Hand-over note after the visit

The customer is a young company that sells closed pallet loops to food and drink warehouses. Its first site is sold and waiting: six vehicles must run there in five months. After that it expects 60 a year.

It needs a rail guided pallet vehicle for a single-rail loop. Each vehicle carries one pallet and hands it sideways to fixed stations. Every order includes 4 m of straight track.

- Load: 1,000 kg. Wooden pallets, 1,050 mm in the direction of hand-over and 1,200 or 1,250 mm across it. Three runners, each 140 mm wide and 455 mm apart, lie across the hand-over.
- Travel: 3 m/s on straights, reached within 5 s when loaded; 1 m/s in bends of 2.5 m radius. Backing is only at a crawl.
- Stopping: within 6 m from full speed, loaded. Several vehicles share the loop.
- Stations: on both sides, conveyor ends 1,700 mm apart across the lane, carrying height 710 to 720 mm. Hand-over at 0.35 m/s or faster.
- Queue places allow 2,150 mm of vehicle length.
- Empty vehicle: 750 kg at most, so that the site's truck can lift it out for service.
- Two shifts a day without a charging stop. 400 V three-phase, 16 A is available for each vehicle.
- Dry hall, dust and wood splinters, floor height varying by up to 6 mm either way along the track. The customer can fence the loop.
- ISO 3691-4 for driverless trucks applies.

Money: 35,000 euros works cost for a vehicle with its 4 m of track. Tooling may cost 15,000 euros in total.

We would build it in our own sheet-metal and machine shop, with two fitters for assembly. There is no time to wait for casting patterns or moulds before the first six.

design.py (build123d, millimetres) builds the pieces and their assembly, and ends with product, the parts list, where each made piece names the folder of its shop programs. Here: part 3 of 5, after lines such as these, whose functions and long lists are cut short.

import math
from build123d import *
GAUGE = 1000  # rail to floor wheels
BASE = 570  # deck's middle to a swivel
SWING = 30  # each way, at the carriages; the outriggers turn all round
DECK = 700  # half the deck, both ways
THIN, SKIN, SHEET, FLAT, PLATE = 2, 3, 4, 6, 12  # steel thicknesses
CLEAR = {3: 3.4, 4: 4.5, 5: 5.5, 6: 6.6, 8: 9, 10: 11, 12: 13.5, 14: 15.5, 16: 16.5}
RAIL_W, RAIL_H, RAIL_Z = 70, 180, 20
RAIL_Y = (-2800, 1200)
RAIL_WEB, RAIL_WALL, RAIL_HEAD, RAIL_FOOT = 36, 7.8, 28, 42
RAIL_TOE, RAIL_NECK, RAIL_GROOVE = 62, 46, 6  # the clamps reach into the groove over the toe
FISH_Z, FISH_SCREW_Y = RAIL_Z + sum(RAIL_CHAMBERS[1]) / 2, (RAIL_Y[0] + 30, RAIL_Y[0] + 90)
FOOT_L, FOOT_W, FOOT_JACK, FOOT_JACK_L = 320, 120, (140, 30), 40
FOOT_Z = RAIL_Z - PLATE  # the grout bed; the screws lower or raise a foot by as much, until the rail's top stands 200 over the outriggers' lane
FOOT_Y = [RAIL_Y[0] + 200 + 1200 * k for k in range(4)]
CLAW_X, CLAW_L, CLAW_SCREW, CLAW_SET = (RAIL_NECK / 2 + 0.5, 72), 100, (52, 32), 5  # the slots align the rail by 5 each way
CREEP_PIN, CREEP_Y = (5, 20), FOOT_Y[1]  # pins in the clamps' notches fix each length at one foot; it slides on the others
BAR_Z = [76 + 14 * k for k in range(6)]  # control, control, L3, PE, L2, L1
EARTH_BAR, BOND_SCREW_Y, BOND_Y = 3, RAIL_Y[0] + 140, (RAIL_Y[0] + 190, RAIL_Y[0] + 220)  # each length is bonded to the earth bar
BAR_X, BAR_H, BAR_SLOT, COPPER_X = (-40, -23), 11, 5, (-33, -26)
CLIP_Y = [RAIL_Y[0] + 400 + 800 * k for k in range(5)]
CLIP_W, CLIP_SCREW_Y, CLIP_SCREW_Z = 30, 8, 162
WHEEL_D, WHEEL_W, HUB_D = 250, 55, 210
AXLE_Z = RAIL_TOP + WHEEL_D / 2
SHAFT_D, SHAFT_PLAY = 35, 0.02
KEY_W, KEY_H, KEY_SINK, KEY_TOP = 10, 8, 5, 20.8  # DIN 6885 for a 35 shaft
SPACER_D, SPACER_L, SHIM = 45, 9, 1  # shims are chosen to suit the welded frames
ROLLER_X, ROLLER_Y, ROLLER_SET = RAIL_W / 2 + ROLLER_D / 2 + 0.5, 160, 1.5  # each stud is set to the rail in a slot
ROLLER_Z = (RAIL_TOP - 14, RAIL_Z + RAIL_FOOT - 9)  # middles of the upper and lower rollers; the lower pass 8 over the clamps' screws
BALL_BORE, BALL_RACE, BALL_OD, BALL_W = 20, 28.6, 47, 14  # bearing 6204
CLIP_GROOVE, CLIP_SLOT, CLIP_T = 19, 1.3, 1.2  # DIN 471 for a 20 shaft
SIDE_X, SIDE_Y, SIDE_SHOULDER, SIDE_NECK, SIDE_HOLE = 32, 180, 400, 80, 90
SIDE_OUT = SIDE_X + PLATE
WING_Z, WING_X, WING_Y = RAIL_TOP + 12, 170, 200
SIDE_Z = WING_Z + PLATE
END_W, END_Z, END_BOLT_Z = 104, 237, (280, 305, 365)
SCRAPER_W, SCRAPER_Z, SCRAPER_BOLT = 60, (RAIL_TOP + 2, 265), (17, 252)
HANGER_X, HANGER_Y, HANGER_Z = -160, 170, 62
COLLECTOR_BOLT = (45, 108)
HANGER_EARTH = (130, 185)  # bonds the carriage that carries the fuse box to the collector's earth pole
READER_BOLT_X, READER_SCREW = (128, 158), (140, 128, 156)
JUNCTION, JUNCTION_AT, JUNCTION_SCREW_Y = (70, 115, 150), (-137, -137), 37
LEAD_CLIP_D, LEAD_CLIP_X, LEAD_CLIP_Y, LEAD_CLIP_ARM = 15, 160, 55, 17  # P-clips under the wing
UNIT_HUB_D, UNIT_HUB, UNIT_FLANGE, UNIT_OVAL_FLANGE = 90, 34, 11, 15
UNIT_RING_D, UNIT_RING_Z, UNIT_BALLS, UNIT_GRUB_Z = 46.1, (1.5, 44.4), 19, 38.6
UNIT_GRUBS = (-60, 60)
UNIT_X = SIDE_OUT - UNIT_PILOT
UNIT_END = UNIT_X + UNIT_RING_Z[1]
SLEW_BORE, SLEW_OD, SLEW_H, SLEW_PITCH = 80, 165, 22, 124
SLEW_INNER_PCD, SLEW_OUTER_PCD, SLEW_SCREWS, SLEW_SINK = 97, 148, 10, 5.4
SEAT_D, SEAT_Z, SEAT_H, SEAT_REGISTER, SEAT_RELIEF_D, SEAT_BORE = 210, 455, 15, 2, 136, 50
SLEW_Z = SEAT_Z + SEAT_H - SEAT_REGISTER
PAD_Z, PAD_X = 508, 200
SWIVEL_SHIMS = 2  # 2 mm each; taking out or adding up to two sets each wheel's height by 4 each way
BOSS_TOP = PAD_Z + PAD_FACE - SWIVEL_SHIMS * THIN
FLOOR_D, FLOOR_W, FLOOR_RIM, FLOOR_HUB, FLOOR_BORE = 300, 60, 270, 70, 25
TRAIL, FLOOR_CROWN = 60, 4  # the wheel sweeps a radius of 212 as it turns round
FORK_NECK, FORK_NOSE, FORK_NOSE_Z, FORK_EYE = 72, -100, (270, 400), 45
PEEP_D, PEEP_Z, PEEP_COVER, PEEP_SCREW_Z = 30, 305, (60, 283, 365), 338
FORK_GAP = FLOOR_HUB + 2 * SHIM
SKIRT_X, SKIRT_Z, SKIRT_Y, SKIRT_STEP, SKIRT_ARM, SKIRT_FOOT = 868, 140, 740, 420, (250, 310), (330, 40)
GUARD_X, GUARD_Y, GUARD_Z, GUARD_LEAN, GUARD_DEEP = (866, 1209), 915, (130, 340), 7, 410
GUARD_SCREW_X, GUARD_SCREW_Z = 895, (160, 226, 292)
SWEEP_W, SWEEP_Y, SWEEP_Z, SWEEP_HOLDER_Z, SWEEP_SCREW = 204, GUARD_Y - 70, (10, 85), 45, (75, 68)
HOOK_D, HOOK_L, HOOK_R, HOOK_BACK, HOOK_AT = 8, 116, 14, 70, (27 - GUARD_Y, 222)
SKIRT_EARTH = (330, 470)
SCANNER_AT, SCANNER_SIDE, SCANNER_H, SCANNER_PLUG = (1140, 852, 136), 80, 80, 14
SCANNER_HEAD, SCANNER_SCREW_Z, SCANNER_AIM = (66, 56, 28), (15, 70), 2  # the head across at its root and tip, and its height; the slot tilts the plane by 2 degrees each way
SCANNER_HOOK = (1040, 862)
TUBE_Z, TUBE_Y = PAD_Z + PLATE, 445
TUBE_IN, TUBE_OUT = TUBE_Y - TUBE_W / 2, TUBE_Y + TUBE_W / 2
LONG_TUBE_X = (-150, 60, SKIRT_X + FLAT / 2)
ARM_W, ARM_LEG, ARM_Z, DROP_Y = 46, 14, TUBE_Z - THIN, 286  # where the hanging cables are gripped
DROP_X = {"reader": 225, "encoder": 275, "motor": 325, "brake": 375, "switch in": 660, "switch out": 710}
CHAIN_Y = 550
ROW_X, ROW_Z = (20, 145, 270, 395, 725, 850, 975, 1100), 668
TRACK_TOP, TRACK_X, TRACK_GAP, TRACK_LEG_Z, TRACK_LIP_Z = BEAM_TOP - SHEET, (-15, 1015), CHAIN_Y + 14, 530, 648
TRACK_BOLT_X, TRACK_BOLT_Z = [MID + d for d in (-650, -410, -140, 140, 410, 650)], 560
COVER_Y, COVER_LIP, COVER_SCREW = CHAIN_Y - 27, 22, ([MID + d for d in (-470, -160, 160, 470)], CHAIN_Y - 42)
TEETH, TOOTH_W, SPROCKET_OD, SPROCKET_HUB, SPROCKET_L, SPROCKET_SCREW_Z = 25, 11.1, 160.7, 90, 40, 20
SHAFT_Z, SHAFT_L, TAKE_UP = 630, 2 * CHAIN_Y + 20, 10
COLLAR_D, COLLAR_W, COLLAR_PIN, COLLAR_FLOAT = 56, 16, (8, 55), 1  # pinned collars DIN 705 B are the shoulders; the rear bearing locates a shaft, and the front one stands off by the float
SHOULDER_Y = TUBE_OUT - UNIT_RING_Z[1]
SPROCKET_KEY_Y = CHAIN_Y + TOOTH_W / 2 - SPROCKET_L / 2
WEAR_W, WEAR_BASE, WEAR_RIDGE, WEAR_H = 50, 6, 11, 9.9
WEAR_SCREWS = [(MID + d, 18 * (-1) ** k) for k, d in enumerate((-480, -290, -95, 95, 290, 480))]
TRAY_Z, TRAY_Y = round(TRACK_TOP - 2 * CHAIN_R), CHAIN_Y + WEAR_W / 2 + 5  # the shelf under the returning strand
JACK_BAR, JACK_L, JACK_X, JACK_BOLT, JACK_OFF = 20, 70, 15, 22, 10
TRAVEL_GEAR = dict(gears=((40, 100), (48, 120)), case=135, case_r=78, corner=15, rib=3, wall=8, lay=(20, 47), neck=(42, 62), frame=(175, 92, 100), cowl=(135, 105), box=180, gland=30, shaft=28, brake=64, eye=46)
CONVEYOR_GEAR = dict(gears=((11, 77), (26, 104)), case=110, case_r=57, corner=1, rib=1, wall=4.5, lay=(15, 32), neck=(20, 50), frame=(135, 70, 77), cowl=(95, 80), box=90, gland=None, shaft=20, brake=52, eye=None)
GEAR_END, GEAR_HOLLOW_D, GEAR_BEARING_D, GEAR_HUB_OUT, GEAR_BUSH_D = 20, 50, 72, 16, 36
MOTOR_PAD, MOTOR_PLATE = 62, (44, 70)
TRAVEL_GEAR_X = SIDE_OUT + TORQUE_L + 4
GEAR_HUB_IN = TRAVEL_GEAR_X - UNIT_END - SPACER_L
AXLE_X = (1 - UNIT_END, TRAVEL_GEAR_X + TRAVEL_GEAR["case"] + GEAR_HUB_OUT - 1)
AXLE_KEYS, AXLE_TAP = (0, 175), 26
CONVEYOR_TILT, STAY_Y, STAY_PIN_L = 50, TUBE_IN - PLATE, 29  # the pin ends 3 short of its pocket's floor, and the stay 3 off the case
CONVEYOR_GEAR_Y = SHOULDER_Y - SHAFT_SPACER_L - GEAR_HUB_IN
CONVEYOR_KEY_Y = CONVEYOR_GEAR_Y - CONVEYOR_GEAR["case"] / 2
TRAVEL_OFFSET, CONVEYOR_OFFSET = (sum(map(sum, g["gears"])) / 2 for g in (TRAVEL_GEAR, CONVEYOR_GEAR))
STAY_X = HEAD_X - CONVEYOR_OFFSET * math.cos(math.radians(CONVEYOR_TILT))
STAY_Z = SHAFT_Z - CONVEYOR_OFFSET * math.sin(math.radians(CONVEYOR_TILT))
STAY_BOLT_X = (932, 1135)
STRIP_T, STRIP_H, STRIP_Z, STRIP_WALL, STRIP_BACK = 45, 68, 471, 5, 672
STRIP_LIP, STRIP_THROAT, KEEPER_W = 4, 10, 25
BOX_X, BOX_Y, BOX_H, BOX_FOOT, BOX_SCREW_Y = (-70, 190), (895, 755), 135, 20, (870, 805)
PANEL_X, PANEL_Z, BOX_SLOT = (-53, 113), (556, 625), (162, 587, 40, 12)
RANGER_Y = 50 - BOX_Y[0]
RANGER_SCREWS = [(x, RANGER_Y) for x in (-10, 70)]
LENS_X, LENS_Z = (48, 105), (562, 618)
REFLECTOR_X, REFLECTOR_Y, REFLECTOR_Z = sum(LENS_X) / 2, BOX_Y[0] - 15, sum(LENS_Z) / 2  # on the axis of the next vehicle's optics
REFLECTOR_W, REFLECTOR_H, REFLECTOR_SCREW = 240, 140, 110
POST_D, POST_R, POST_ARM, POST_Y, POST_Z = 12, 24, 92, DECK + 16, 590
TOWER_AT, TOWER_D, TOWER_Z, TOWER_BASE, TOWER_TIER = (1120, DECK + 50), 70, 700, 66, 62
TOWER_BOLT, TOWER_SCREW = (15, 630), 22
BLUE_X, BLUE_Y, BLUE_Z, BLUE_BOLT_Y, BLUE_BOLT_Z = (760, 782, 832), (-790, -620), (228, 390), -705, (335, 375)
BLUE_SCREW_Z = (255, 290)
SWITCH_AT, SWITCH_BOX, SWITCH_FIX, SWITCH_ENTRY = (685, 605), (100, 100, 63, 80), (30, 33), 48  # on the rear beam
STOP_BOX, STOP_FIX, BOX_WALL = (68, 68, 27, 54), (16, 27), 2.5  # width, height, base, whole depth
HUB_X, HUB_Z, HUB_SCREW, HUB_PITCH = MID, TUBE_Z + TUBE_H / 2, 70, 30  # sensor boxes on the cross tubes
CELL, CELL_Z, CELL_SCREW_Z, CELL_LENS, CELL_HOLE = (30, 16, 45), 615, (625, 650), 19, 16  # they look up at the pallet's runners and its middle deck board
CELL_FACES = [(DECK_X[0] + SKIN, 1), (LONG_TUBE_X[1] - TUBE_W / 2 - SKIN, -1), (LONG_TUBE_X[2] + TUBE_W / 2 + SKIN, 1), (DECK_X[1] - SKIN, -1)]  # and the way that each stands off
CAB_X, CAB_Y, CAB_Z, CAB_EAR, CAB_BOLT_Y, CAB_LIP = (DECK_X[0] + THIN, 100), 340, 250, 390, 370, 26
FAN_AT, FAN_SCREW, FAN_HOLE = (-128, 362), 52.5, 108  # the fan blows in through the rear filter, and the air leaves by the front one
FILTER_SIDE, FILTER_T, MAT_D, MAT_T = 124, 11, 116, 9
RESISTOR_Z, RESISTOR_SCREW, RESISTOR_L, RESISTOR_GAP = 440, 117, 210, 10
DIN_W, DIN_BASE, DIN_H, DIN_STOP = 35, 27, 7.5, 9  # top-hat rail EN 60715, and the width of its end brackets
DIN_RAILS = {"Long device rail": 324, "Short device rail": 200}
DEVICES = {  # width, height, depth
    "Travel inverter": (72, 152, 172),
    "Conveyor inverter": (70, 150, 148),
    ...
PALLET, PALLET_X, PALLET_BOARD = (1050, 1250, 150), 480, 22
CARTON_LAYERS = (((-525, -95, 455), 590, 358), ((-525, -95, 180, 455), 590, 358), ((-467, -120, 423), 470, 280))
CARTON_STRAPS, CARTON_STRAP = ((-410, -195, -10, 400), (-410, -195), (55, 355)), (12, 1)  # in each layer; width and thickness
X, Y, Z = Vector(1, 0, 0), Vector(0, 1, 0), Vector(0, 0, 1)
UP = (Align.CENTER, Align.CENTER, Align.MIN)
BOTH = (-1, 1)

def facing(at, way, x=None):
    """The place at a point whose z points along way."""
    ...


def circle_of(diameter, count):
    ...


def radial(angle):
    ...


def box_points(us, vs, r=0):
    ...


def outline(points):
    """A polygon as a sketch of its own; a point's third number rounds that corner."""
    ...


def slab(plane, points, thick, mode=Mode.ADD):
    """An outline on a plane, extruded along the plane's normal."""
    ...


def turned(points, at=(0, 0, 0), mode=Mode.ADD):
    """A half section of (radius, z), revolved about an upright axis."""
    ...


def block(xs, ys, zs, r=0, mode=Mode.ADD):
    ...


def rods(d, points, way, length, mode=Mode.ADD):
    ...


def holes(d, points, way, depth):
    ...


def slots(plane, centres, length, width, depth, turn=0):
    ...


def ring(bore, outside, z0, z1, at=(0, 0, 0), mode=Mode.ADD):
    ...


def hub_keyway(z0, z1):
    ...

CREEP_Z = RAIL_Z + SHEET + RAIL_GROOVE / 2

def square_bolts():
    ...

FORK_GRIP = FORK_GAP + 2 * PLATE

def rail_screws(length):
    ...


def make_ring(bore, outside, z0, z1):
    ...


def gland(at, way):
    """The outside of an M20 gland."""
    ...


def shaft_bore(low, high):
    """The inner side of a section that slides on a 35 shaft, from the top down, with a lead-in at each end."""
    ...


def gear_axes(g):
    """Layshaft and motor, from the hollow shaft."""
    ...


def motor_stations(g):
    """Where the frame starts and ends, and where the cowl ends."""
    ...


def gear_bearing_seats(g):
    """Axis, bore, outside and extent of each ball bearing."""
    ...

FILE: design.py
def make_gear_bearings(g):
    with BuildPart() as bearings:
        for x, bore, outside, zs in gear_bearing_seats(g):
            ring(bore + 0.06, outside, *zs, (x, 0, 0))
    return bearings.part


def gear_bands(g):
    """Where the fast and the slow stage lie."""
    middle = g["case"] / 2
    return (middle + 4, g["case"] - GEAR_END - 4), (GEAR_END + 4, middle - 1)


def make_gear_output(g, set_screw=False):
    end, low, high = g["case"] + GEAR_HUB_OUT, GEAR_END + 0.05, g["case"] - GEAR_END - 0.05
    with BuildPart() as output:
        turned([(GEAR_HOLLOW_D / 2, -GEAR_HUB_IN), (GEAR_HOLLOW_D / 2, end), *shaft_bore(-GEAR_HUB_IN, end)])
        ring(SHAFT_D, GEAR_HOLLOW_D + 2, low, high)
        ring(SHAFT_D, g["gears"][1][1] - 0.4, *gear_bands(g)[1])
        hub_keyway(-GEAR_HUB_IN, end)
        if set_screw:
            holes(8, [(0, 0, end - 7)], -X, GEAR_HOLLOW_D)
    return output.part


def make_gear_layshaft(g):
    fast, slow = gear_bands(g)
    with BuildPart() as layshaft:
        ring(0, g["lay"][0], GEAR_END - 13, g["case"] - GEAR_END + 13)
        ring(0, g["lay"][0] + 5, GEAR_END + 0.05, g["case"] - GEAR_END - 0.05)
        ring(0, g["gears"][0][1] - 0.4, *fast)
        ring(0, g["gears"][1][0] - 0.4, *slow)
    return layshaft.part


def terminal_ports(g):
    """The glands on the terminal box for winding and brake, which point along the motor toward its cowl."""
    return [radial(g["box"]) * (g["frame"][1] + 22) + radial(g["box"] + 90) * s * 20 + Z * (motor_stations(g)[1] - 50) for s in BOTH]


def signal_port(g):
    return radial(g["gland"]) * (g["frame"][2] + 2) + Z * (motor_stations(g)[0] + 88)


def make_motor_frame(g):
    (start, end, _), (_, r, tips), neck, shaft = motor_stations(g), g["frame"], g["neck"][1], g["shaft"]
    with BuildPart() as frame:
        turned([(shaft / 2 + 1, g["case"]), (g["case_r"] - 4, g["case"]), (g["case_r"] - 4, g["case"] + 6), (neck, g["case"] + 6), (neck, start - 6), (r - 14, start), (r, start + 14), (r, end), (shaft, end), (shaft, end - 14),
                (r - 10, end - 14), (r - 10, start + 14), (r - 20, start + 6), (shaft, start + 6), (shaft, start - 14), (shaft / 2 + 1, start - 14)])
        with BuildSketch(Plane.XY.offset(start + 18)):
            with PolarLocations((r + tips) / 2 - 1, 24):
                Rectangle(tips - r + 2, 4)
        extrude(amount=end - start - 18)
        slab(Plane(origin=radial(g["box"]) * (r - 9) + Z * start, x_dir=Z, z_dir=radial(g["box"])), box_points((25, end - start - 50), (-44, 44), 8), 46)  # terminal box
        lid, along = Plane(origin=radial(g["box"]) * (r + 37) + Z * start, x_dir=Z, z_dir=radial(g["box"])), (24, end - start - 49)
        slab(lid, box_points(along, (-45, 45), 9), 6)
        rods(8, [lid.from_local_coords((u, v, 6)) for u, v, _ in box_points((along[0] + 9, along[1] - 9), (-36, 36))], lid.z_dir, 2)
        if g["eye"]:
            for u, v in circle_of(g["case_r"] + neck - 4, 8)[1::2]:  # the bolts of its flange
                slab(Plane.XY.offset(g["case"] + 6), [(u + a, v + b) for a, b in circle_of(11, 6)], 5)
            slab(Plane.YZ.offset(r - 8), box_points((-MOTOR_PAD / 2, MOTOR_PAD / 2), (start + 16, end - 16), 5), tips - r + 9)  # the flat between the fins, with the rating plate and its rivets
            plate = box_points((-MOTOR_PLATE[0] / 2, MOTOR_PLATE[0] / 2), (end - 35 - MOTOR_PLATE[1], end - 35), 3)
            slab(Plane.YZ.offset(tips + 1), plate, 1)
            rods(4, [(tips + 2, 0.8 * u, v + math.copysign(4, end - 70 - v)) for u, v, _ in plate], X, 1)
        for port in terminal_ports(g):
            gland(port, Z)
        if g["gland"]:
            rods(34, [signal_port(g)], -radial(g["gland"]), 14)
    return frame.part


def make_motor_gland():
    with BuildPart() as body:
        gland((0, 0, 0), Z)
    return body.part


def stator_bore(g):
    return 1.2 * (g["frame"][1] - 10)


def make_motor_stator(g):
    (start, end, _), r, bore = motor_stations(g), g["frame"][1] - 10, stator_bore(g) / 2
    with BuildPart() as stator:
        ring(2 * bore, 2 * r, start + 38, end - 38)
        turned(box_points((bore + 4, r - 6), (start + 17, end - 17), 7))  # winding heads
    return stator.part


def make_motor_rotor(g):
    """Pinion, squirrel cage, brake disc and fan on one shaft."""
    (start, end, tail), shaft, (fast, _) = motor_stations(g), g["shaft"], gear_bands(g)
    with BuildPart() as rotor:
        ring(0, g["gears"][0][0] - 0.4, *fast)
        ring(0, min(shaft, g["gears"][0][0] - 1), fast[1], g["case"] - GEAR_END + 2)
        ring(0, shaft, g["case"] - GEAR_END + 2, end + 82)
        ring(0, shaft + 6, start + 0.05, end - 14.05)
        ring(0, stator_bore(g) - 1, start + 38, end - 38)
        ring(0, 1.6 * g["brake"], end + 0.3, end + 10)
        ring(0, 1.7 * g["frame"][1], end + 54, end + 57)
        with BuildSketch(Plane.XY.offset(end + 57)):
            with PolarLocations(0.55 * g["frame"][1], 7):
                Rectangle(0.58 * g["frame"][1], 3)
        extrude(amount=22)
        if g["gland"]:
            ring(0, 10, end + 82, tail - 20)  # into the encoder
    return rotor.part


def make_motor_brake(g):
    end, r = motor_stations(g)[1], g["brake"]
    with BuildPart() as brake:
        turned([(r - 8, end), (r, end), (r, end + 48, 3), (g["shaft"] / 2 + 2, end + 48), (g["shaft"] / 2 + 2, end + 10.3), (r - 8, end + 10.3)])
    return brake.part


def make_motor_encoder(g):
    tail = motor_stations(g)[2]
    with BuildPart() as encoder:
        turned([(5.05, tail - 46), (29, tail - 46), (29, tail - 2), (0, tail - 2), (0, tail - 18), (5.05, tail - 18)])
    return encoder.part


def make_motor_cowl(g):
    (_, end, tail), r, inner = motor_stations(g), g["cowl"][1], g["frame"][2] + 0.03
    with BuildPart() as cowl:
        turned([(inner, end - 12), (r - 2, end - 12), (r, end), (r, tail - 18, 6), (r - 18, tail, 6), (0, tail), (0, tail - 2), (r - 19, tail - 2), (r - 2, tail - 19), (r - 2, end + 2), (inner, end)])
        with BuildSketch(Plane.XY.offset(tail - 2)):  # air intake
            with PolarLocations((r + 10) / 2, 18):
                SlotOverall(r - 58, 8)
        extrude(amount=2, mode=Mode.SUBTRACT)
        for angle in range(45, 360, 90):  # the heads of its screws
            rods(8, [radial(angle) * (inner + 1) + Z * (end - 6)], radial(angle), r - inner + 1)
    return cowl.part


# Supply, sensors and switchgear


def make_conductor_sheath():
    half, slot = BAR_H / 2, BAR_SLOT / 2
    with BuildPart() as sheath:
        slab(Plane.XZ.offset(-RAIL_Y[1]), [(BAR_X[0], -half), (BAR_X[1], -half), (BAR_X[1], half), (BAR_X[0], half), (BAR_X[0], slot), (COPPER_X[1], slot), (COPPER_X[1], -slot), (BAR_X[0], -slot)], RAIL_Y[1] - RAIL_Y[0])
    return sheath.part


def make_earth_terminal():
    """On the back of the earth bar, out of the shoes' way."""
    return make_block((COPPER_X[1], -RAIL_WEB / 2 - 0.5), BOND_Y, (-BAR_SLOT / 2, BAR_SLOT / 2))


def make_earth_sheath():
    with BuildPart() as sheath:
        add(make_conductor_sheath())
        add(make_earth_terminal(), mode=Mode.SUBTRACT)
    return sheath.part


def make_block(xs, ys, zs, r=0):
    with BuildPart() as part:
        block(xs, ys, zs, r)
    return part.part


def make_conductor_clip():
    with BuildPart() as clip:
        block((BAR_X[1], -RAIL_WEB / 2), (-CLIP_W / 2, CLIP_W / 2), (BAR_Z[0] - 9, CLIP_SCREW_Z + 7))
        block((COPPER_X[0], BAR_X[1]), (-CLIP_W / 2, CLIP_W / 2), (BAR_Z[0] - 9, BAR_Z[-1] + 9))
        for z in BAR_Z:
            block(BAR_X, (-CLIP_W, CLIP_W), (z - BAR_H / 2, z + BAR_H / 2), mode=Mode.SUBTRACT)
        holes(CLEAR[4], [(-RAIL_WEB / 2, s * CLIP_SCREW_Y, CLIP_SCREW_Z) for s in BOTH], -X, 6)
    return clip.part


COLLECTOR_X, SHOE_Y, SHOE_L = HANGER_X + FLAT, (-80, 40), 60


def make_collector():
    """A block with two sprung arms for each bar."""
    with BuildPart() as collector:
        block((COLLECTOR_X, COLLECTOR_X + 28), (-70, 70), (BAR_Z[0] - 9, BAR_Z[-1] + 12), 3)
        for z in BAR_Z:
            for y in SHOE_Y:
                root = (y - 20) / 2 + 20
                slab(Plane.XY.offset(z - 4), [(COLLECTOR_X + 26, root - 8), (-60, y - 8), (-50, y - SHOE_L / 2), (-46, y - SHOE_L / 2), (-46, y + SHOE_L / 2), (-50, y + SHOE_L / 2), (-60, y + 8), (COLLECTOR_X + 26, root + 8)], 8)
        holes(8, [(COLLECTOR_X, s * COLLECTOR_BOLT[0], COLLECTOR_BOLT[1]) for s in BOTH], X, 14)
    return collector.part


def make_collector_shoe():
    with BuildPart() as shoe:
        slab(Plane.XY.offset(-2), [(-46, -SHOE_L / 2), (COPPER_X[0], 6 - SHOE_L / 2), (COPPER_X[0], SHOE_L / 2 - 6), (-46, SHOE_L / 2)], 4)
    return shoe.part


JUNCTION_IN, JUNCTION_OUT = Vector(0, -JUNCTION[1] / 2, 50), Vector(0, JUNCTION[1] / 2, 110)


def make_junction_box():
    wide, deep, high = JUNCTION
    with BuildPart() as box:
        slab(Plane.XZ.offset(-deep / 2), box_points((-wide / 2, wide / 2), (0, high), 10), deep)
        seam, (ys, zs) = Plane.YZ.offset(12 - wide / 2), ((-deep / 2, deep / 2), (0, high))
        extrude(seam * (outline(box_points(ys, zs)) - outline(box_points((1 + ys[0], ys[1] - 1), (1, high - 1)))), amount=1, mode=Mode.SUBTRACT)  # the lid over the fuses
        rods(8, [(-wide / 2, y, z) for y, z, _ in box_points((10 + ys[0], ys[1] - 10), (18, high - 18))], -X, 2.5)
        gland(JUNCTION_IN, -Y)
        gland(JUNCTION_OUT, Y)
        holes(6, [(0, s * JUNCTION_SCREW_Y, 0) for s in BOTH], Z, 12)
    return box.part


READER_PORT = Vector(170, 18 - WING_Y, 142)


def make_barcode_reader():
    with BuildPart() as reader:
        slab(Plane.XZ.offset(WING_Y - 36), box_points((86, READER_PORT.X), (114, 170), 4), 36)
        block((86, 88), (5 - WING_Y, 31 - WING_Y), (122, 162), mode=Mode.SUBTRACT)  # window toward the tape
        rods(15, [READER_PORT], X, 22)
        holes(6, [(READER_SCREW[0], -WING_Y, z) for z in READER_SCREW[1:]], Y, 12)
    return reader.part


RANGER_FACE, RANGER_BACK = Plane.XZ.offset(BOX_Y[0] - 2), RANGER_Y + 30
RANGER_WINDOW = [(LENS_X[0], LENS_Z[0], 4), (95, LENS_Z[0]), (95, 570), (LENS_X[1], 570), (LENS_X[1], 610), (95, 610), (95, LENS_Z[1]), (LENS_X[0], LENS_Z[1], 4)]
RANGER_LAMP = (-26, 2 - BOX_Y[0], 590)

def make_distance_sensor():
    with BuildPart() as sensor:
        slab(Plane.XZ.offset(-RANGER_BACK), box_points(PANEL_X, PANEL_Z, 4), BOX_Y[0] + 1 + RANGER_BACK)
        block((RANGER_SCREWS[0][0] - 15, RANGER_SCREWS[1][0] + 15), (RANGER_Y - 25, RANGER_Y + 25), (PAD_Z, PANEL_Z[0]), 4)
        slab(RANGER_FACE, RANGER_WINDOW, 4, Mode.SUBTRACT)
        holes(26, [RANGER_LAMP], -Y, 4)
        holes(6, [(x, y, PAD_Z) for x, y in RANGER_SCREWS], Z, 14)
    return sensor.part


def make_sensor_window():
    with BuildPart() as window:
        slab(RANGER_FACE, RANGER_WINDOW, 3)
    return window.part


def make_sensor_lamp():
    with BuildPart() as lamp:
        turned([(0, 0), (13, 0), (13, 8, 4), (0, 8)])
    return lamp.part


def make_reflector():
    with BuildPart() as reflector:
        slab(Plane.XZ.offset(-REFLECTOR_Y - 6), box_points((REFLECTOR_X - REFLECTOR_W / 2, REFLECTOR_X + REFLECTOR_W / 2), (REFLECTOR_Z - REFLECTOR_H / 2, REFLECTOR_Z + REFLECTOR_H / 2), 5), 6)
        holes(CLEAR[4], [(REFLECTOR_X + s * REFLECTOR_SCREW, REFLECTOR_Y, REFLECTOR_Z) for s in BOTH], Y, 6)
    return reflector.part


BLUE_PANE, BLUE_LAMP = box_points((BLUE_Y[0] + 22, BLUE_Y[1] - 40), (BLUE_Z[0] + 25, BLUE_Z[1] - 25), 6), (BLUE_X[0], BLUE_Y[1] - 21, BLUE_Z[0] + 24)
BLUE_FRONT, BLUE_WINDOW = Plane.XZ.offset(-BLUE_Y[0] - 11), box_points((BLUE_X[1] + 5, BLUE_X[2] - 5), (GUARD_Z[1] + 4, BLUE_Z[1] - 26), 4)


def make_optics_frame():
    with BuildPart() as frame:
        slab(Plane.YZ.offset(BLUE_X[0]), box_points(BLUE_Y, BLUE_Z, 12), BLUE_X[1] - BLUE_X[0])
        chamfer(frame.edges().group_by(Axis.X)[0], 3)
        slab(Plane.YZ.offset(BLUE_X[0]), BLUE_PANE, 4, Mode.SUBTRACT)
    return frame.part


def make_optics_pane():
    with BuildPart() as pane:
        slab(Plane.YZ.offset(BLUE_X[0] + 1), BLUE_PANE, 3)
    return pane.part


def make_optics_body():
    (front, back), (low, high), corner = (BLUE_Y[0] + 8, BLUE_Y[1] - 8), (BLUE_Z[0] + 8, BLUE_Z[1] - 14), 55
    with BuildPart() as body:
        slab(Plane.YZ.offset(BLUE_X[1]), [(front, low, 10), (back - corner, low, 10), (back, low + corner, 10), (back, high, 10), (front, high, 10)], BLUE_X[2] - BLUE_X[1])
        holes(6, [(BLUE_X[2], BLUE_BOLT_Y, z) for z in BLUE_SCREW_Z], -X, 12)
        slab(BLUE_FRONT, BLUE_WINDOW, 3, Mode.SUBTRACT)
    return body.part


def make_optics_window():
    """Looks far ahead, over the guard and the rail"""
    with BuildPart() as window:
        slab(BLUE_FRONT, BLUE_WINDOW, 3)
    return window.part


def make_scanner_body():
    half = SCANNER_SIDE / 2
    with BuildPart() as body:
        block((-half, half), (-half, half), (0, SCANNER_H), 10)
        chamfer(body.edges().group_by(Axis.Z)[-1], 3)
        rods(15, [(0, 0, SCANNER_H)], Z, SCANNER_PLUG)  # socket M12
        holes(5, [(-half, 0, z) for z in SCANNER_SCREW_Z], X, 12)
    return body.part


def make_scanner_head():
    root, tip, high = SCANNER_HEAD
    with BuildPart() as head:
        turned([(0, -high), (tip / 2, -high, 3), (root / 2, 0), (0, 0)])
    return head.part


def make_photocell():
    """On its clamp eye, about the post's arm."""
    with BuildPart() as cell:
        slab(Plane.YZ.offset(-10), box_points((-11, 11), (-12, 14), 3), 20)
        slab(Plane.YZ.offset(-9), box_points((-20, 20), (14, 62), 3), 18)
        rods(12, [(0, 20, z) for z in (30, 48)], Y, 1.5)
        holes(POST_D + 0.2, [(-10, 0, 0)], X, 20)
        holes(5, [(0, 0, 0)], -Z, 12)
    return cell.part


def make_deck_cell():
    """Stands off along x from the face that it is screwed to, and looks up."""
    deep, wide, high = CELL
    with BuildPart() as cell:
        block((0, deep), (-wide / 2, wide / 2), (CELL_Z, CELL_Z + high), 2)
        rods(12, [(CELL_LENS, 0, CELL_Z + high)], Z, 1.5)
        rods(8, [(CELL_LENS, 0, CELL_Z)], -Z, 8)  # socket M8
        holes(3, [(0, 0, z) for z in CELL_SCREW_Z], X, 9)
    return cell.part


def make_tower_base():
    """The base, the dark rings between the lamps, and the cap, on their core."""
    r, top = TOWER_D / 2, TOWER_BASE + 3 * TOWER_TIER
    with BuildPart() as tower:
        ring(0, 24, 0, top)
        turned([(0, 0), (r - 4, 0), (r, 20), (r, TOWER_BASE), (0, TOWER_BASE)])
        for k in (1, 2):
            ring(0, TOWER_D, TOWER_BASE + k * TOWER_TIER - 10, TOWER_BASE + k * TOWER_TIER)
        turned([(0, top - 10), (r, top - 10), (r, top + 20, 4), (0, top + 20)])
        holes(4, [(s * TOWER_SCREW, 0, 0) for s in BOTH], Z, 12)
        ring(0, 15, -10, 0)  # its cable bush
        holes(8, [(0, 0, -10)], Z, 40)
    return tower.part


def make_tower_lamp():
    return make_ring(24, TOWER_D, 0, TOWER_TIER - 10)


def make_contact_strip(length):
    """On the floor of a bumper strip's chamber"""
    floor = STRIP_LIP + FLAT + 4 + STRIP_WALL
    return make_block((floor, floor + 7), (-10, 10), (8 - length, 0), 2)


HUB_SOCKETS = [((k - 1.5) * HUB_PITCH, v) for v in (-11, 11) for k in range(4)]


def make_sensor_hub():
    with BuildPart() as hub:
        block((-HUB_SCREW - 10, HUB_SCREW + 10), (-22, 22), (0, 12), 5)
        block((-HUB_SCREW + 8, HUB_SCREW - 8), (-22, 22), (12, 20), 3)
        rods(15, [(u, v, 20) for u, v in HUB_SOCKETS], Z, 14)
        holes(CLEAR[4], [(s * HUB_SCREW, 0, 0) for s in BOTH], Z, 12)
    return hub.part


def rail_catches(wide):
    catch = [(0.05, 0), (0.05, -1), (-1.5, -1), (-1.5, -2.5), (0.6, -5), (2.5, -5), (2.5, 0)]
    for s in BOTH:
        slab(Plane.YZ.offset(-wide / 2), [(s * (DIN_W / 2 + v), z) for v, z in catch], wide)


def make_device(name):
    """A housing with a raised front, and a row of terminals along its top and bottom edge."""
    wide, high, deep = DEVICES[name]
    with BuildPart() as device:
        block((-wide / 2, wide / 2), (-high / 2, high / 2), (0, deep - 12), 2)
        block((-wide / 2, wide / 2), (-0.3 * high, 0.3 * high), (deep - 12, deep), 2)
        block((-0.3 * wide, 0.3 * wide), (0, 0.2 * high), (deep - 1, deep), mode=Mode.SUBTRACT)
        count = max(int(wide // 14), 2)
        holes(5, [((k + 0.5) * wide / count - wide / 2, s * 0.4 * high, deep - 12) for k in range(count) for s in BOTH], -Z, 4)
        rail_catches(wide - 4)
    return device.part


def make_end_bracket():
    with BuildPart() as bracket:
        block((-DIN_STOP / 2, DIN_STOP / 2), (-23, 23), (0, 32), 1)
        rail_catches(DIN_STOP - 2)
        holes(4, [(0, 0, 0)], Z, 32)
        holes(5.5, [(0, 0, 10)], Z, 22)
    return bracket.part


def make_device_rail(name):
    length, web, edge = DIN_RAILS[name], DIN_BASE / 2, DIN_W / 2
    side = [(web, 0), (web, DIN_H - 1), (edge, DIN_H - 1), (edge, DIN_H), (web - 1, DIN_H), (web - 1, 1)]
    with BuildPart() as rail:
        slab(Plane.YZ.offset(-length / 2), side + [(-v, z) for v, z in side[::-1]], length)
        holes(CLEAR[4], [(u, 0, 0) for u in rail_screws(length)], Z, 1)
    return rail.part


def make_resistor():
    """On two feet, clear of the cabinet's wall."""
    half, top = RESISTOR_L / 2, RESISTOR_GAP + 30
    with BuildPart() as resistor:
        block((-half, half), (-30, 30), (RESISTOR_GAP, top))
        for v in (-20, -10, 0, 10, 20):
            block((-half, half), (v - 2.5, v + 2.5), (top - 8, top), mode=Mode.SUBTRACT)
        for s in BOTH:
            block(sorted((s * (half - 2), s * half)), (-15, 15), (0, RESISTOR_GAP))
            block(sorted((s * half, s * (RESISTOR_SCREW + 10))), (-15, 15), (0, 2))
        holes(CLEAR[5], [(s * RESISTOR_SCREW, 0, 0) for s in BOTH], Z, 2)
    return resistor.part


def make_fan():
    with BuildPart() as fan:
        block((-60, 60), (-60, 60), (0, 25), 6)
        ring(44, 114, 0, 25, mode=Mode.SUBTRACT)
        with PolarLocations(39, 7):
            Box(40, 3, 25, align=UP)
        holes(4, [(u * FAN_SCREW, v * FAN_SCREW, 0) for u in BOTH for v in BOTH], Z, 25)
    return fan.part


def make_filter_frame():
    """A grille over the mat, on the holes of a 120 fan."""
    half, r = FILTER_SIDE / 2, MAT_D / 2
    with BuildPart() as frame:
        block((-half, half), (-half, half), (0, FILTER_T), 6)
        holes(MAT_D, [(0, 0, 0)], Z, MAT_T)
        for v in range(-48, 49, 12):
            slots(Plane.XY.offset(MAT_T), [(0, v)], 2 * round(math.sqrt(r * r - v * v)) - 6, 9, FILTER_T - MAT_T)
        holes(CLEAR[4], [(u * FAN_SCREW, v * FAN_SCREW, 0) for u in BOTH for v in BOTH], Z, FILTER_T)
    return frame.part


SWITCH_ENTRIES = [(s * 25, -SWITCH_BOX[1] / 2, SWITCH_ENTRY) for s in BOTH]
STOP_ENTRIES = [(0, -STOP_BOX[1] / 2, STOP_BOX[2] / 2)]


def lid_screws(size, z):
    return [(u * (size[0] / 2 - 6.5), v * (size[1] / 2 - 6.5), z) for u in BOTH for v in BOTH]


def box_half(size, zs, room):
    wide, high = size[0] / 2, size[1] / 2
    block((-wide, wide), (-high, high), zs, 5)
    block((BOX_WALL - wide, wide - BOX_WALL), (BOX_WALL - high, high - BOX_WALL), room, 3, Mode.SUBTRACT)
    rods(10, lid_screws(size, zs[0]), Z, zs[1] - zs[0])


def make_box_base(size, fix, entries):
    with BuildPart() as base:
        box_half(size, (0, size[2]), (BOX_WALL, size[2]))
        holes(CLEAR[4], [(u * fix[0], v * fix[1], 0) for u in BOTH for v in BOTH], Z, BOX_WALL)
        holes(4, lid_screws(size, size[2]), -Z, 12)
        holes(20, entries, Y, BOX_WALL)
    return base.part


def box_lid(size):
    """Its outer face lies at z = 0."""
    low = size[2] - size[3]
    box_half(size, (low, 0), (low, -BOX_WALL))
    holes(CLEAR[4], lid_screws(size, 0), -Z, -low)


def make_stop_lid():
    with BuildPart() as lid:
        box_lid(STOP_BOX)
        turned([(0, 0), (14.75, 0), (14.75, 11, 1), (9.1, 11), (9.1, 3), (0, 3)])
    return lid.part


def make_stop_head():
    with BuildPart() as head:
        turned([(0, 8), (9, 8), (9, 20), (20, 24), (20, 39, 8), (0, 39)])
    return head.part


def make_switch_lid():
    with BuildPart() as lid:
        box_lid(SWITCH_BOX)
        block((-32, 32), (-32, 32), (0, 6), 4)
        holes(8.1, [(0, 0, 0)], Z, 6)
    return lid.part


def make_switch_knob():
    with BuildPart() as knob:
        ring(0, 8, 0.5, 6)
        ring(0, 38, 6, 10)
        block((-5, 5), (-22, 22), (10, 32), 4)
    return knob.part


# Load


def make_pallet():
    """Its three runners lie across the chains: bottom board, blocks and bearer span them as one beam."""
    (long, wide, high), board = PALLET, PALLET_BOARD
    with BuildPart() as pallet:
        for x in (-long / 2 + 70, 0, long / 2 - 70):
            for z in (0, high - 2 * board):
                block((x - 70, x + 70), (-wide / 2, wide / 2), (z, z + board))
            for y in (-wide / 2 + 65, 0, wide / 2 - 65):
                block((x - 70, x + 70), (y - 65, y + 65), (board, high - 2 * board))
        for k in range(7):
            y = -wide / 2 + k * (wide - 130) / 6
            block((-long / 2, long / 2), (y, y + 130), (high - board, high))
    return pallet.part


def make_carton_straps():
    (wide, thick), z = CARTON_STRAP, 0
    with BuildPart() as straps:
        for xs, (_, half, high) in zip(CARTON_STRAPS, CARTON_LAYERS):
            low, top = z + 6 * bool(z), z + high - 2
            for x in xs:
                block((x - wide / 2, x + wide / 2), (3 - thick - half, half - 3 + thick), (low, top))
                block((x - wide, x + wide), (3 - half, half - 3), (low + thick, top - thick), mode=Mode.SUBTRACT)
            z += high - 3
    return straps.part


def make_cartons():
    """Three layers, strapped into one load."""
    z = 0
    with BuildPart() as load:
        for xs, half, high in CARTON_LAYERS:
            block((xs[0] + 6, xs[-1] - 6), (6 - half, half - 6), (z, z + high - 3))
            for pair in zip(xs, xs[1:]):
                for k in range(3):
                    block((pair[0] + 3, pair[1] - 3), (k * 2 * half / 3 - half + 3, (k + 1) * 2 * half / 3 - half - 3), (z + 6 * bool(z), z + high - 2), 4)
            block((xs[0] + 8, xs[-1] - 8), (8 - half, half - 8), (z + 2, z + high - 5), mode=Mode.SUBTRACT)
            z += high - 3
        add(make_carton_straps(), mode=Mode.SUBTRACT)
    return load.part


# Putting it together; screws that have no lock nut are set with thread-locking fluid

PLACES, BODIES, JOINS, JOINTS, COUPLES, STOPS = {}, {"track": []}, [], [], [], []
HOME, HALF_TURN = Location(), Rot(0, 0, 180)
ENDS = {"front": HOME, "rear": Pos(GAUGE, 0, 0) * HALF_TURN}
OUTWARD = {"front": -1, "rear": 1}
TRAVEL = (RAIL_Y[1] - 250, -RAIL_Y[0] - 250)  # back and forth, until one carriage stands clear of the rail's end


def xyz(v):
    return [round(c, 4) + 0 for c in Vector(v)]


class Group:
    """Pieces that are put together aside, in order. Places and ways are given in the group's own frame."""

    def __init__(self, name, body, frame=HOME):
        self.name, self.body, self.frame, self.steps = name, body, frame, []

    def point(self, at):
        return (self.frame * Pos(Vector(at))).position

    def way(self, way):
        return self.point(way) - self.frame.position

    def place(self, piece, *spots, body=None):
        known = PLACES.setdefault(piece, [])
        names = [f"{piece}-{len(known) + k + 1}" for k in range(len(spots))]
        known += [self.frame * spot for spot in spots]
        BODIES.setdefault(body or self.body, []).extend(names)
        return names

    def put(self, names, *moves):
        """The moves lead from the pieces' place outward."""
        moves, step = [self.way(move) for move in moves], {"put": list(names)}
        if len(moves) == 1:
            step.update({"from": xyz(moves[0].normalized()), "travel": round(moves[0].length, 1)})
        elif moves:
            step["path"] = [xyz(move) for move in moves]
        self.steps.append(step)
        return names

    def fit(self, piece, spots, *moves, body=None):
        return self.put(self.place(piece, *spots, body=body), *moves)

    def screw(self, piece, points, way, *then, body=None):
        """Screws, nuts or washers that stand on the points and come from way."""
        length = float(piece.rpartition("x")[2]) if "x" in piece.split()[-1] else 20
        return self.fit(piece, [facing(p, way) for p in points], way * (length + (2 if then else 20)), *then, body=body)

    def take(self, group, *moves):
        self.steps.append({"group": group.name, "steps": group.steps})
        self.put(["@" + group.name], *moves)

    def hinge(self, body, on, at, axis, **more):
        JOINTS.append({"name": body, "type": "hinge", "on": on, "moves": body, "at": xyz(self.point(at)), "axis": xyz(self.way(axis)), **more})


def join(how, *lists):
    """Joins each copy of a list to each copy of the next."""
    JOINS.extend([a, b, how] for first, second in zip(lists, lists[1:]) for a in first for b in second)


def clinch_nuts(g, d, points, way, sheet):
    """Pressed in from behind until the sheet flows into their undercut; the screw draws them against it."""
    join("press", g.fit(f"Clinch nut M{d}", [facing(p, way) for p in points], way * 25), sheet)


def thread_bushes(g, points, way, tube_copy):
    join("weld", g.fit("Thread bush", [facing(p, way) for p in points], way * -30), [tube_copy])


def earth_point(g, at, inward, wall, toward):
    """A stud from outside; its toothed washer bites bare metal under the lug, which points toward its wire."""
    g.fit("Earth stud", [facing(at, -inward)], inward * -40)
    for piece, offset in (("Earth lock washer", 0), ("Earth lug", 0.8), ("Nut M8", 1.8)):
        g.fit(piece, [facing(at + inward * (wall + offset), inward, toward)], inward * 100)


def rail_length():
    g, web = Group("rail length", "track"), -RAIL_WEB / 2
    rail = g.fit("Rail", [HOME])
    for s in BOTH:
        join("press", g.fit("Creep pin", [facing((s * RAIL_TOE / 2, CREEP_Y, CREEP_Z), X * -s)], X * s * 40), rail)
    g.fit("Fishplate", [HOME], Y * -200)
    g.screw("Button screw M8x20", [(web, y, FISH_Z) for y in FISH_SCREW_Y], -X)
    for piece, offset in (("Earth lock washer", 0), ("Rail lug", 0.8), ("Button screw M8x20", 1.8)):
        g.fit(piece, [facing((web - offset, BOND_SCREW_Y, FISH_Z), -X, Y)], X * -50)
    bars = [Pos(0, 0, z) for z in BAR_Z]
    g.put(g.place("Conductor clip", *[Pos(0, y, 0) for y in CLIP_Y]) + g.place("Conductor sheath", *bars[:EARTH_BAR], *bars[EARTH_BAR + 1:]) + g.place("Earth sheath", bars[EARTH_BAR]) + g.place("Conductor", *bars)
          + g.place("Earth terminal", bars[EARTH_BAR]), X * -60)
    g.screw("Cap screw M4x12", [(BAR_X[1], y + s * CLIP_SCREW_Y, CLIP_SCREW_Z) for y in CLIP_Y for s in BOTH], -X)
    join("glue", g.fit("Barcode tape", [HOME], X * 40), rail)
    return g


def track():
    """The rail is lowered onto its feet and clamped from above, and comes off them the same way."""
    g = Group("track", "track")
    g.fit("Rail foot", [Pos(0, y, FOOT_Z) for y in FOOT_Y])
    jacks = [Vector(s * FOOT_JACK[0], y + s * FOOT_JACK[1], 0) for s in BOTH for y in FOOT_Y]
    g.screw("Nut M12", [p + Z * RAIL_Z for p in jacks], Z)
    g.screw(f"Bolt M12x{FOOT_JACK_L}", [p + Z * FOOT_JACK_L for p in jacks], Z)
    g.take(rail_length(), Z * 100)
    for s, turn in zip(BOTH, (HALF_TURN, HOME)):
        g.fit("Rail packer", [Pos(0, y, RAIL_Z) * turn for y in FOOT_Y], X * s * 20, Z * 60)
        g.fit("Rail clamp", [Pos(0, y, RAIL_Z + SHEET) * turn for y in FOOT_Y], X * s * 20, Z * 60)
    g.screw("Button screw M8x20", [(s * CLAW_SCREW[0], y + t * CLAW_SCREW[1], RAIL_Z + 2 * SHEET) for y in FOOT_Y for s in BOTH for t in BOTH], Z)
    return g


def chassis():
    g = Group("chassis frame", "chassis")
    cross = g.fit("Cross tube", [ENDS["front"]])
    long = g.fit("Long tube", [Pos(x, 0, 0) for x in LONG_TUBE_X], Y * 50)
    cross += g.fit("Cross tube", [ENDS["rear"]], Y * 50)
    join("weld", cross, long)
    for tube_copy, s in zip(cross, BOTH):
        thread_bushes(g, [(x, s * TUBE_OUT, TRACK_BOLT_Z) for x in TRACK_BOLT_X], Y * -s, tube_copy)
    thread_bushes(g, [(x, TUBE_IN, TRACK_BOLT_Z) for x in STAY_BOLT_X], Y, cross[1])
    for tube_copy, x in zip(long, LONG_TUBE_X[:2]):
        thread_bushes(g, [(x, s * CAB_BOLT_Y, TUBE_Z) for s in BOTH], Z, tube_copy)
    for tube_copy, (x, s) in zip(long[1:], CELL_FACES[1:3]):
        join("weld", g.fit("Cell strap", [Pos(x, 0, 0) * Rot(0, 0, 90 + 90 * s)], X * s * 40), [tube_copy])
    pads = []
    for tube_copy, s in zip(cross, BOTH):
        pair = g.fit("Swivel pad", [Pos(x, s * BASE, PAD_Z + PLATE / 2) * Rot(90 + 90 * s, 0, 0) for x in (0, GAUGE)], Z * -50)
        join("weld", pair, [tube_copy])
        pads += pair[1:]
    skirt = g.fit("Skirt", [HOME], Z * -50)
    join("weld", pads + long[2:], skirt, g.fit("Cable hook", [Pos(SKIRT_X, *HOOK_AT)], X * -50))
    for s in BOTH:
        clinch_nuts(g, 8, [(GUARD_SCREW_X, s * (GUARD_Y - FLAT), z) for z in GUARD_SCREW_Z], Y * -s, skirt)
        earth_point(g, Vector(SKIRT_X + FLAT, s * SKIRT_EARTH[0], SKIRT_EARTH[1]), -X, FLAT, -Y)
    drops = []
    for tube_copy, s, leads in zip(cross, BOTH, (("brake", "motor", "encoder", "reader"), ("brake", "motor", "encoder", "switch in", "switch out"))):
        points = [Vector(DROP_X[lead], s * DROP_Y, ARM_Z) for lead in leads]
        join("weld", g.fit("Cable arm", [Pos(p) * Rot(0, 0, 90 + 90 * s) for p in points], Z * -50), [tube_copy])
        drops += points
    g.fit("Cable gland", [facing(p, -Z) for p in drops], Z * -50)
    g.fit("Gland nut", [Pos(p + Z * THIN) for p in drops], Z * 80)
    return g


def swivel(g):
    """The crossed roller ring and its boss, on the seat of a carriage or fork."""
    g.put(g.place("Swivel outer ring", Pos(0, 0, SLEW_Z)) + g.place("Swivel inner ring", Pos(0, 0, SLEW_Z), body="chassis"), Z * 70)
    g.screw("Cap screw M5x25", [(u, v, SLEW_Z + SLEW_H - SLEW_SINK) for u, v in circle_of(SLEW_OUTER_PCD, SLEW_SCREWS)], Z)
    g.fit("Swivel boss", [Pos(0, 0, SLEW_Z + SLEW_H)], Z * 50, body="chassis")
    for k in range(SWIVEL_SHIMS):
        g.fit("Swivel shim", [Pos(0, 0, BOSS_TOP + k * THIN)], Z * 40, body="chassis")


def gearmotor(g, kind, gear, at, way, toward, key, shaft, name):
    """Places the parts of one bought gearmotor, its output on the shaft's body, and couples its two stages."""
    spot = facing(at, way, toward)
    lay, motor = (spot * Pos(offset, 0, 0) for offset in gear_axes(gear))
    output = g.place(f"{kind} gear output", facing(at, way, key), body=shaft)
    layshaft = g.place(f"{kind} layshaft", lay, body=f"{name} layshaft")
    rotor = g.place(f"{kind} rotor", motor, body=f"{name} rotor")
    parts = g.place(f"{kind} gear case", spot) + g.place(f"{kind} gear bearings", spot) + g.place(f"{kind} torque bush", motor)
    for part in ("motor frame", "stator", "brake", "fan cowl"):
        parts += g.place(f"{kind} {part}", motor)
    if gear["gland"]:
        parts += g.place("Travel encoder", motor) + g.place("Encoder gland", motor * facing(signal_port(gear), radial(gear["gland"])))
    for body, driver, axis, pair, (pinion, wheel) in ((f"{name} layshaft", shaft, lay, layshaft + output, gear["gears"][1]), (f"{name} rotor", f"{name} layshaft", motor, rotor + layshaft, gear["gears"][0])):
        g.hinge(body, g.body, axis.position, way)
        COUPLES.append({"follows": body, "drive": driver, "ratio": -wheel / pinion, "between": pair, "unit": True})
    return parts + output + layshaft + rotor


def flange_unit(g, kind, at, way, across, shaft, *moves, up=Z):
    """A bearing unit with its grease nipple upward."""
    inner = facing(at, way, up)
    g.put(g.place(f"{kind} bearing housing", facing(at, way, across)) + g.place(f"{kind} bearing ring", inner, body=shaft), *moves)
    return inner


def grub_screws(g, inner, shaft):
    for angle in UNIT_GRUBS:
        top, foot = ((inner * Pos(radial(angle) * r + Z * UNIT_GRUB_Z)).position for r in (SHAFT_D / 2 + 6, 0))
        g.screw("Set screw M8x6", [top], (top - foot).normalized(), body=shaft)


def guide_stud(name, carriage, x, y, heights):
    g = Group(name, carriage.body, carriage.frame * Pos(x, y, 0))
    stud = g.fit("Long stud" if len(heights) > 1 else "Short stud", [Pos(0, 0, WING_Z)])
    for level, z in zip(("upper", "lower"), heights):
        roller = Group(f"{name} {level} roller", f"{name} {level} roller", g.frame * Pos(0, 0, z))
        hub = roller.place("Roller hub", HOME)
        roller.put(hub + roller.place("Roller tyre", HOME))
        outer = roller.place("Roller bearing outer", Pos(0, 0, -BALL_W / 2))
        roller.put(outer + roller.place("Roller bearing inner", Pos(0, 0, -BALL_W / 2), body=g.body), Z * -40)
        join("press", outer, hub)
        roller.hinge(roller.body, g.body, (0, 0, 0), Z)
        if level == "lower":
            g.fit("Roller spacer", [Pos(0, 0, z + BALL_W / 2)], Z * -180)
        g.take(roller, Z * -200)
    join("snap", g.fit("Circlip", [Pos(0, 0, heights[-1] - BALL_W / 2 - CLIP_T)], Z * -30), stud)
    return g


def carriage(end):
    out, wheel = OUTWARD[end], f"{end} wheel"
    g = Group(f"{end} carriage", f"{end} carriage", Pos(0, out * BASE, 0))
    seat = g.fit("Swivel seat", [Pos(0, 0, SEAT_Z)])
    for turn in (HOME, HALF_TURN):
        side = g.fit("Carriage side", [turn], Z * -50)
        wing = g.fit("Carriage wing", [turn], Z * -50)
        join("weld", seat, side, wing)
    if end == "front":
        join("weld", wing, g.fit("Collector hanger", [HOME], Z * -50))
    lug = g.fit("Stop lug", [Pos(0, 0, SEAT_Z + SEAT_H)], Z * 40)
    join("weld", lug, seat)
    if end == "front":
        earth_point(g, Vector(HANGER_X, *HANGER_EARTH), X, FLAT, -Y)
    g.fit("Torque pin", [facing((SIDE_OUT, out * TRAVEL_OFFSET, AXLE_Z), X)], X * 150)
    g.screw("Cap screw M12x30", [(SIDE_X, out * TRAVEL_OFFSET, AXLE_Z)], -X, Y * out * 80)
    for k, (s, y, heights) in enumerate((s, y, heights) for y, heights in ((out * ROLLER_Y, ROLLER_Z[:1]), (-out * ROLLER_Y, ROLLER_Z)) for s in BOTH):
        g.take(guide_stud(f"{end} guide {k + 1}", g, s * ROLLER_X, y, heights), Y * y / 2)
    for piece, z in (("Washer M16", SIDE_Z), ("Lock nut M16", SIDE_Z + 3)):
        g.screw(piece, [(s * ROLLER_X, t * ROLLER_Y, z) for s in BOTH for t in BOTH], Z)

    def axis(x, way=X):
        return facing((x, 0, AXLE_Z), way, Z)

    def key(x):
        return Pos(x, 0, AXLE_Z + SHAFT_D / 2 - KEY_SINK)

    def bearing(s):
        inner = flange_unit(g, "Axle", (s * UNIT_X, 0, AXLE_Z), X * s, Y * s, wheel, X * s * 260)
        for piece, x in (("Wedge lock washer", 0), ("Cap screw M12x25", 2)):
            g.screw(piece, [(s * (SIDE_OUT + UNIT_FLANGE + x), y, z) for y, z in square_bolts()], X * s)
        return inner

    inners = [bearing(-1)]
    g.fit("Axle shim", [axis(-WHEEL_W / 2 - SPACER_L, -X)], X * 270, body=wheel)
    g.fit("Axle spacer", [axis(-WHEEL_W / 2, -X)], X * 250, body=wheel)
    g.put(g.place("Drive hub", axis(0), body=wheel) + g.place("Drive tyre", axis(0), body=wheel), Z * -450)
    axle = Group(f"{end} axle", wheel, g.frame)
    axle.fit("Drive axle", [axis(0)])
    axle.fit("Long key", [key(AXLE_KEYS[0])], Z * 30)
    g.take(axle, X * 300)
    g.fit("Axle spacer", [axis(WHEEL_W / 2)], X * 260, body=wheel)
    g.fit("Axle shim", [axis(WHEEL_W / 2 + SPACER_L)], X * 240, body=wheel)
    inners.append(bearing(1))
    for inner in inners:
        grub_screws(g, inner, wheel)
    g.fit("Axle spacer", [axis(UNIT_END)], X * 200, body=wheel)
    g.fit("Long key", [key(AXLE_KEYS[1])], Z * 150, body=wheel)
    g.put(gearmotor(g, "Travel", TRAVEL_GEAR, (TRAVEL_GEAR_X, 0, AXLE_Z), X, Y * out, Z, wheel, end), X * 200)
    for s, x in zip(BOTH, AXLE_X):
        g.fit("Axle washer", [axis(x + s, X * s)], X * s * 10, Y * -out * 260, body=wheel)
        for piece, out_by in (("Wedge lock washer", 1 + FLAT), ("Bolt M12x30", 3 + FLAT)):
            g.screw(piece, [(x + s * out_by, 0, AXLE_Z)], X * s, body=wheel)
    g.hinge(wheel, g.body, (0, 0, AXLE_Z), X)
    COUPLES.append({"follows": wheel, "drive": "travel", "between": [f"Drive tyre-{len(PLACES['Drive tyre'])}", "Rail-1"], "friction": True, "ratio": round(math.degrees(2 / WHEEL_D), 4)})

    for s, turn in zip(BOTH, (HOME, HALF_TURN)):
        if s == out:
            plate = Group(f"{end} scraper", g.body, g.frame * turn)
            plate.fit("Carriage end", [HOME])
            plate.fit("Rail scraper", [HOME], Y * 30)
            plate.fit("Scraper keeper", [HOME], Y * 30)
            plate.screw("Bolt M6x20", [(t * SCRAPER_BOLT[0], -SIDE_Y - FLAT, SCRAPER_BOLT[1]) for t in BOTH], -Y)
            g.take(plate, Y * s * 80)
        else:
            g.fit("Carriage end", [turn], Y * s * 80)
        g.screw("Bolt M6x16", [(t * (SIDE_X + PLATE / 2), s * (SIDE_Y + FLAT), z) for t in BOTH for z in END_BOLT_Z], Y * s)
    clips = [Vector(LEAD_CLIP_X - LEAD_CLIP_ARM, s * LEAD_CLIP_Y, WING_Z) for s in BOTH]
    g.fit("Cable clip", [facing(p, -Z, X) for p in clips], Z * -60)
    g.screw("Bolt M6x12", [p - Z * 2 for p in clips], -Z)
    if end == "front":
        g.fit("Junction box", [Pos(*JUNCTION_AT, SIDE_Z)], X * -100)
        g.screw("Bolt M6x20", [(JUNCTION_AT[0], JUNCTION_AT[1] + s * JUNCTION_SCREW_Y, WING_Z) for s in BOTH], -Z)
        g.put(g.place("Collector", HOME) + g.place("Collector shoe", *[Pos(0, y, z) for y in SHOE_Y for z in BAR_Z]), Z * -160)
        g.screw("Bolt M8x16", [(HANGER_X, s * COLLECTOR_BOLT[0], COLLECTOR_BOLT[1]) for s in BOTH], -X)
        g.fit("Reader plate", [HOME], Y * -80)
        g.screw("Bolt M6x16", [(x, -WING_Y - FLAT, WING_Z + PLATE / 2) for x in READER_BOLT_X], -Y)
        g.fit("Barcode reader", [HOME], Z * -160)
        g.screw("Bolt M6x16", [(READER_SCREW[0], -WING_Y - FLAT, z) for z in READER_SCREW[1:]], -Y)
    swivel(g)
    g.hinge(g.body, "chassis", (0, 0, SLEW_Z), Z, range=[-SWING, SWING], after={"travel": TRAVEL[1] if end == "front" else -TRAVEL[0]})
    STOPS.extend({"joint": g.body, "at": s * SWING, "between": [*lug, f"Swivel pad-{2 + out}"]} for s in BOTH)
    return g


def outrigger(end):
    """A castor: its fork trails, and turns right round when the vehicle backs."""
    g, wheel = Group(f"{end} outrigger", f"{end} outrigger", Pos(GAUGE, OUTWARD[end] * BASE, 0)), f"{end} floor wheel"
    seat = g.fit("Swivel seat", [Pos(0, 0, SEAT_Z)])
    cheeks = g.fit("Fork cheek", [Pos(s * (FORK_GAP + PLATE) / 2, 0, 0) for s in BOTH], Z * -50)
    join("weld", seat, cheeks, g.fit("Fork tie", [HOME], Y * -50))
    g.fit("Tread cover", [HOME], Y * -30)
    g.screw("Button screw M6x10", [(0, FORK_NOSE - FLAT - SKIN, PEEP_SCREW_Z)], -Y)
    centre = Vector(0, TRAIL, FLOOR_D / 2)
    spot = facing(centre, X)
    g.put(g.place("Floor wheel bearings", spot) + g.place("Floor wheel centre", spot, body=wheel) + g.place("Floor wheel tread", spot, body=wheel), Z * -250)
    g.fit("Fork shim", [facing(centre + X * s * FLOOR_HUB / 2, X * s) for s in BOTH], Z * -250)
    g.fit("Fork pin", [facing(centre - X * FORK_GRIP / 2, X)], X * -200)
    g.screw("Washer M20", [centre + X * FORK_GRIP / 2], X)
    g.screw("Lock nut M20", [centre + X * (FORK_GRIP / 2 + 3)], X)
    g.hinge(wheel, g.body, centre, X)
    swivel(g)
    g.hinge(g.body, "chassis", (0, 0, SLEW_Z), Z)
    return g


def scanner_at(end):
    return Vector(SCANNER_AT[0], OUTWARD[end] * SCANNER_AT[1], SCANNER_AT[2])


def guard_with_sweeper(end):
    out = OUTWARD[end]
    g = Group(f"{end} guard", "chassis")
    sheet, scanner = g.fit(f"{end.title()} guard", [HOME]), scanner_at(end)
    join("weld", sheet, g.fit("Scanner bracket", [Pos(scanner - X * (SCANNER_SIDE + SHEET) / 2) * Rot(0, 0, 90 + 90 * out)], Y * -out * 60, X * -260))
    join("weld", sheet, g.fit("Lead hook", [Plane(origin=(SCANNER_HOOK[0], out * SCANNER_HOOK[1], GUARD_Z[1]), x_dir=Z, z_dir=X * -out).location], Z * -20, X * -200))
    g.put(g.place("Scanner body", Pos(scanner)) + g.place("Scanner head", Pos(scanner)), X * 4, Z * -130)
    for piece, x in (("Washer M5", 0), ("Cap screw M5x16", 1)):
        g.screw(piece, [scanner + Vector(-SCANNER_SIDE / 2 - SHEET - x, 0, z) for z in SCANNER_SCREW_Z], -X)
    spot = Pos(GAUGE, out * SWEEP_Y, 0) * Rot(0, 0, 90 + 90 * out)
    g.fit("Sweeper", [spot], Z * -100)
    g.fit("Sweeper keeper", [spot], Z * -100)
    g.screw("Button screw M6x16", [(GAUGE + k * SWEEP_SCREW[0], out * (SWEEP_Y + SKIN), SWEEP_SCREW[1]) for k in (-1, 0, 1)], Y * out)
    return g


def wear_strip(g, z):
    g.fit("Wear strip", [Pos(0, -CHAIN_Y, z)], Z * 30)
    g.screw("Sunk screw M4x10", [(x, v - CHAIN_Y, z + WEAR_BASE) for x, v in WEAR_SCREWS], Z)

def return_tray(end):
    g = Group(f"{end} return tray", "chassis", ENDS[end])
    g.fit("Return tray", [HOME])
    wear_strip(g, TRAY_Z)
    return g


def chain_track(end):
    g = Group(f"{end} chain track", "chassis", ENDS[end])
    channel = g.fit("Chain track", [HOME])
    clinch_nuts(g, 8, [(x, 2 * SHEET - DECK, ROW_Z) for x in ROW_X], Y, channel)
    clinch_nuts(g, 6, [(x, -COVER_SCREW[1], TRACK_TOP - SHEET) for x in COVER_SCREW[0]], -Z, channel)
    wear_strip(g, TRACK_TOP)
    x = JACK_X if end == "front" else GAUGE - JACK_X
    g.fit("Jack block", [Pos(x, -TUBE_OUT, SHAFT_Z)], Y * 40)
    g.screw("Bolt M8x16", [(x, -TUBE_OUT - SHEET, SHAFT_Z + s * JACK_BOLT) for s in BOTH], -Y, Z * -150)
    return g


def conveyor_shaft_set(name, x, key, collars):
    """A shaft with its collars, bearings and sprockets; key is the way that its keyways face."""
    g, centre = Group(name, "chassis"), Vector(x, 0, SHAFT_Z)

    def key_at(y):
        return facing(centre + Y * y + key * (SHAFT_D / 2 - KEY_SINK), key, Y)

    shaft = g.fit(name.capitalize(), [facing(centre, Y, key)], body=name)
    for y, s in zip(collars, BOTH):
        collar = g.fit("Shaft collar", [facing(centre + Y * y, Y, key)], Y * (s * (SHAFT_L / 2 + 20) - y), body=name)
        join("press", collar, g.fit("Collar pin", [facing(centre + Y * y - key * COLLAR_PIN[1] / 2, key)], key * 70, body=name), shaft)
    if name == "head shaft":
        tilt = math.radians(CONVEYOR_TILT)
        g.fit("Long key", [key_at(CONVEYOR_KEY_Y)], key * 30, body=name)
        g.put(gearmotor(g, "Conveyor", CONVEYOR_GEAR, centre + Y * CONVEYOR_GEAR_Y, -Y, Vector(-math.cos(tilt), 0, -math.sin(tilt)), key, name, "conveyor"), Y * 650)
        g.screw("Set screw M8x8", [centre + Y * (CONVEYOR_GEAR_Y - CONVEYOR_GEAR["case"] - GEAR_HUB_OUT + 7) + key * (SHAFT_D / 2 + 8) * -1], -key, body=name)
        stay = Group("torque stay", "chassis")
        join("weld", stay.fit("Torque stay", [HOME]), stay.fit("Stay pin", [facing((STAY_X, TUBE_IN - 1, STAY_Z), -Y)], Y * -40))
        g.take(stay, Y * 40)
        g.fit("Shaft spacer", [facing(centre + Y * SHOULDER_Y, -Y)], Y * 180, body=name)
    for s in BOTH:
        grub_screws(g, flange_unit(g, "Conveyor", centre + Y * s * TUBE_OUT, Y * -s, X * s, name, Y * s * 150), name)
        g.fit("Shaft spacer", [facing(centre + Y * s * (TUBE_OUT - UNIT_RING_Z[0]), Y * s)], Y * s * 100, body=name)
        g.fit("Short key", [key_at(s * SPROCKET_KEY_Y)], key * 60, body=name)
        g.fit("Sprocket", [facing(centre + Y * s * CHAIN_Y, Y * -s, key)], Y * s * 80, body=name)
        g.screw("Set screw M8x25", [centre + Y * s * (CHAIN_Y - SPROCKET_SCREW_Z) + key * (SHAFT_D / 2 - KEY_SINK + KEY_H + 25)], key, body=name)
    g.hinge(name, "chassis", centre, Y)
    return g
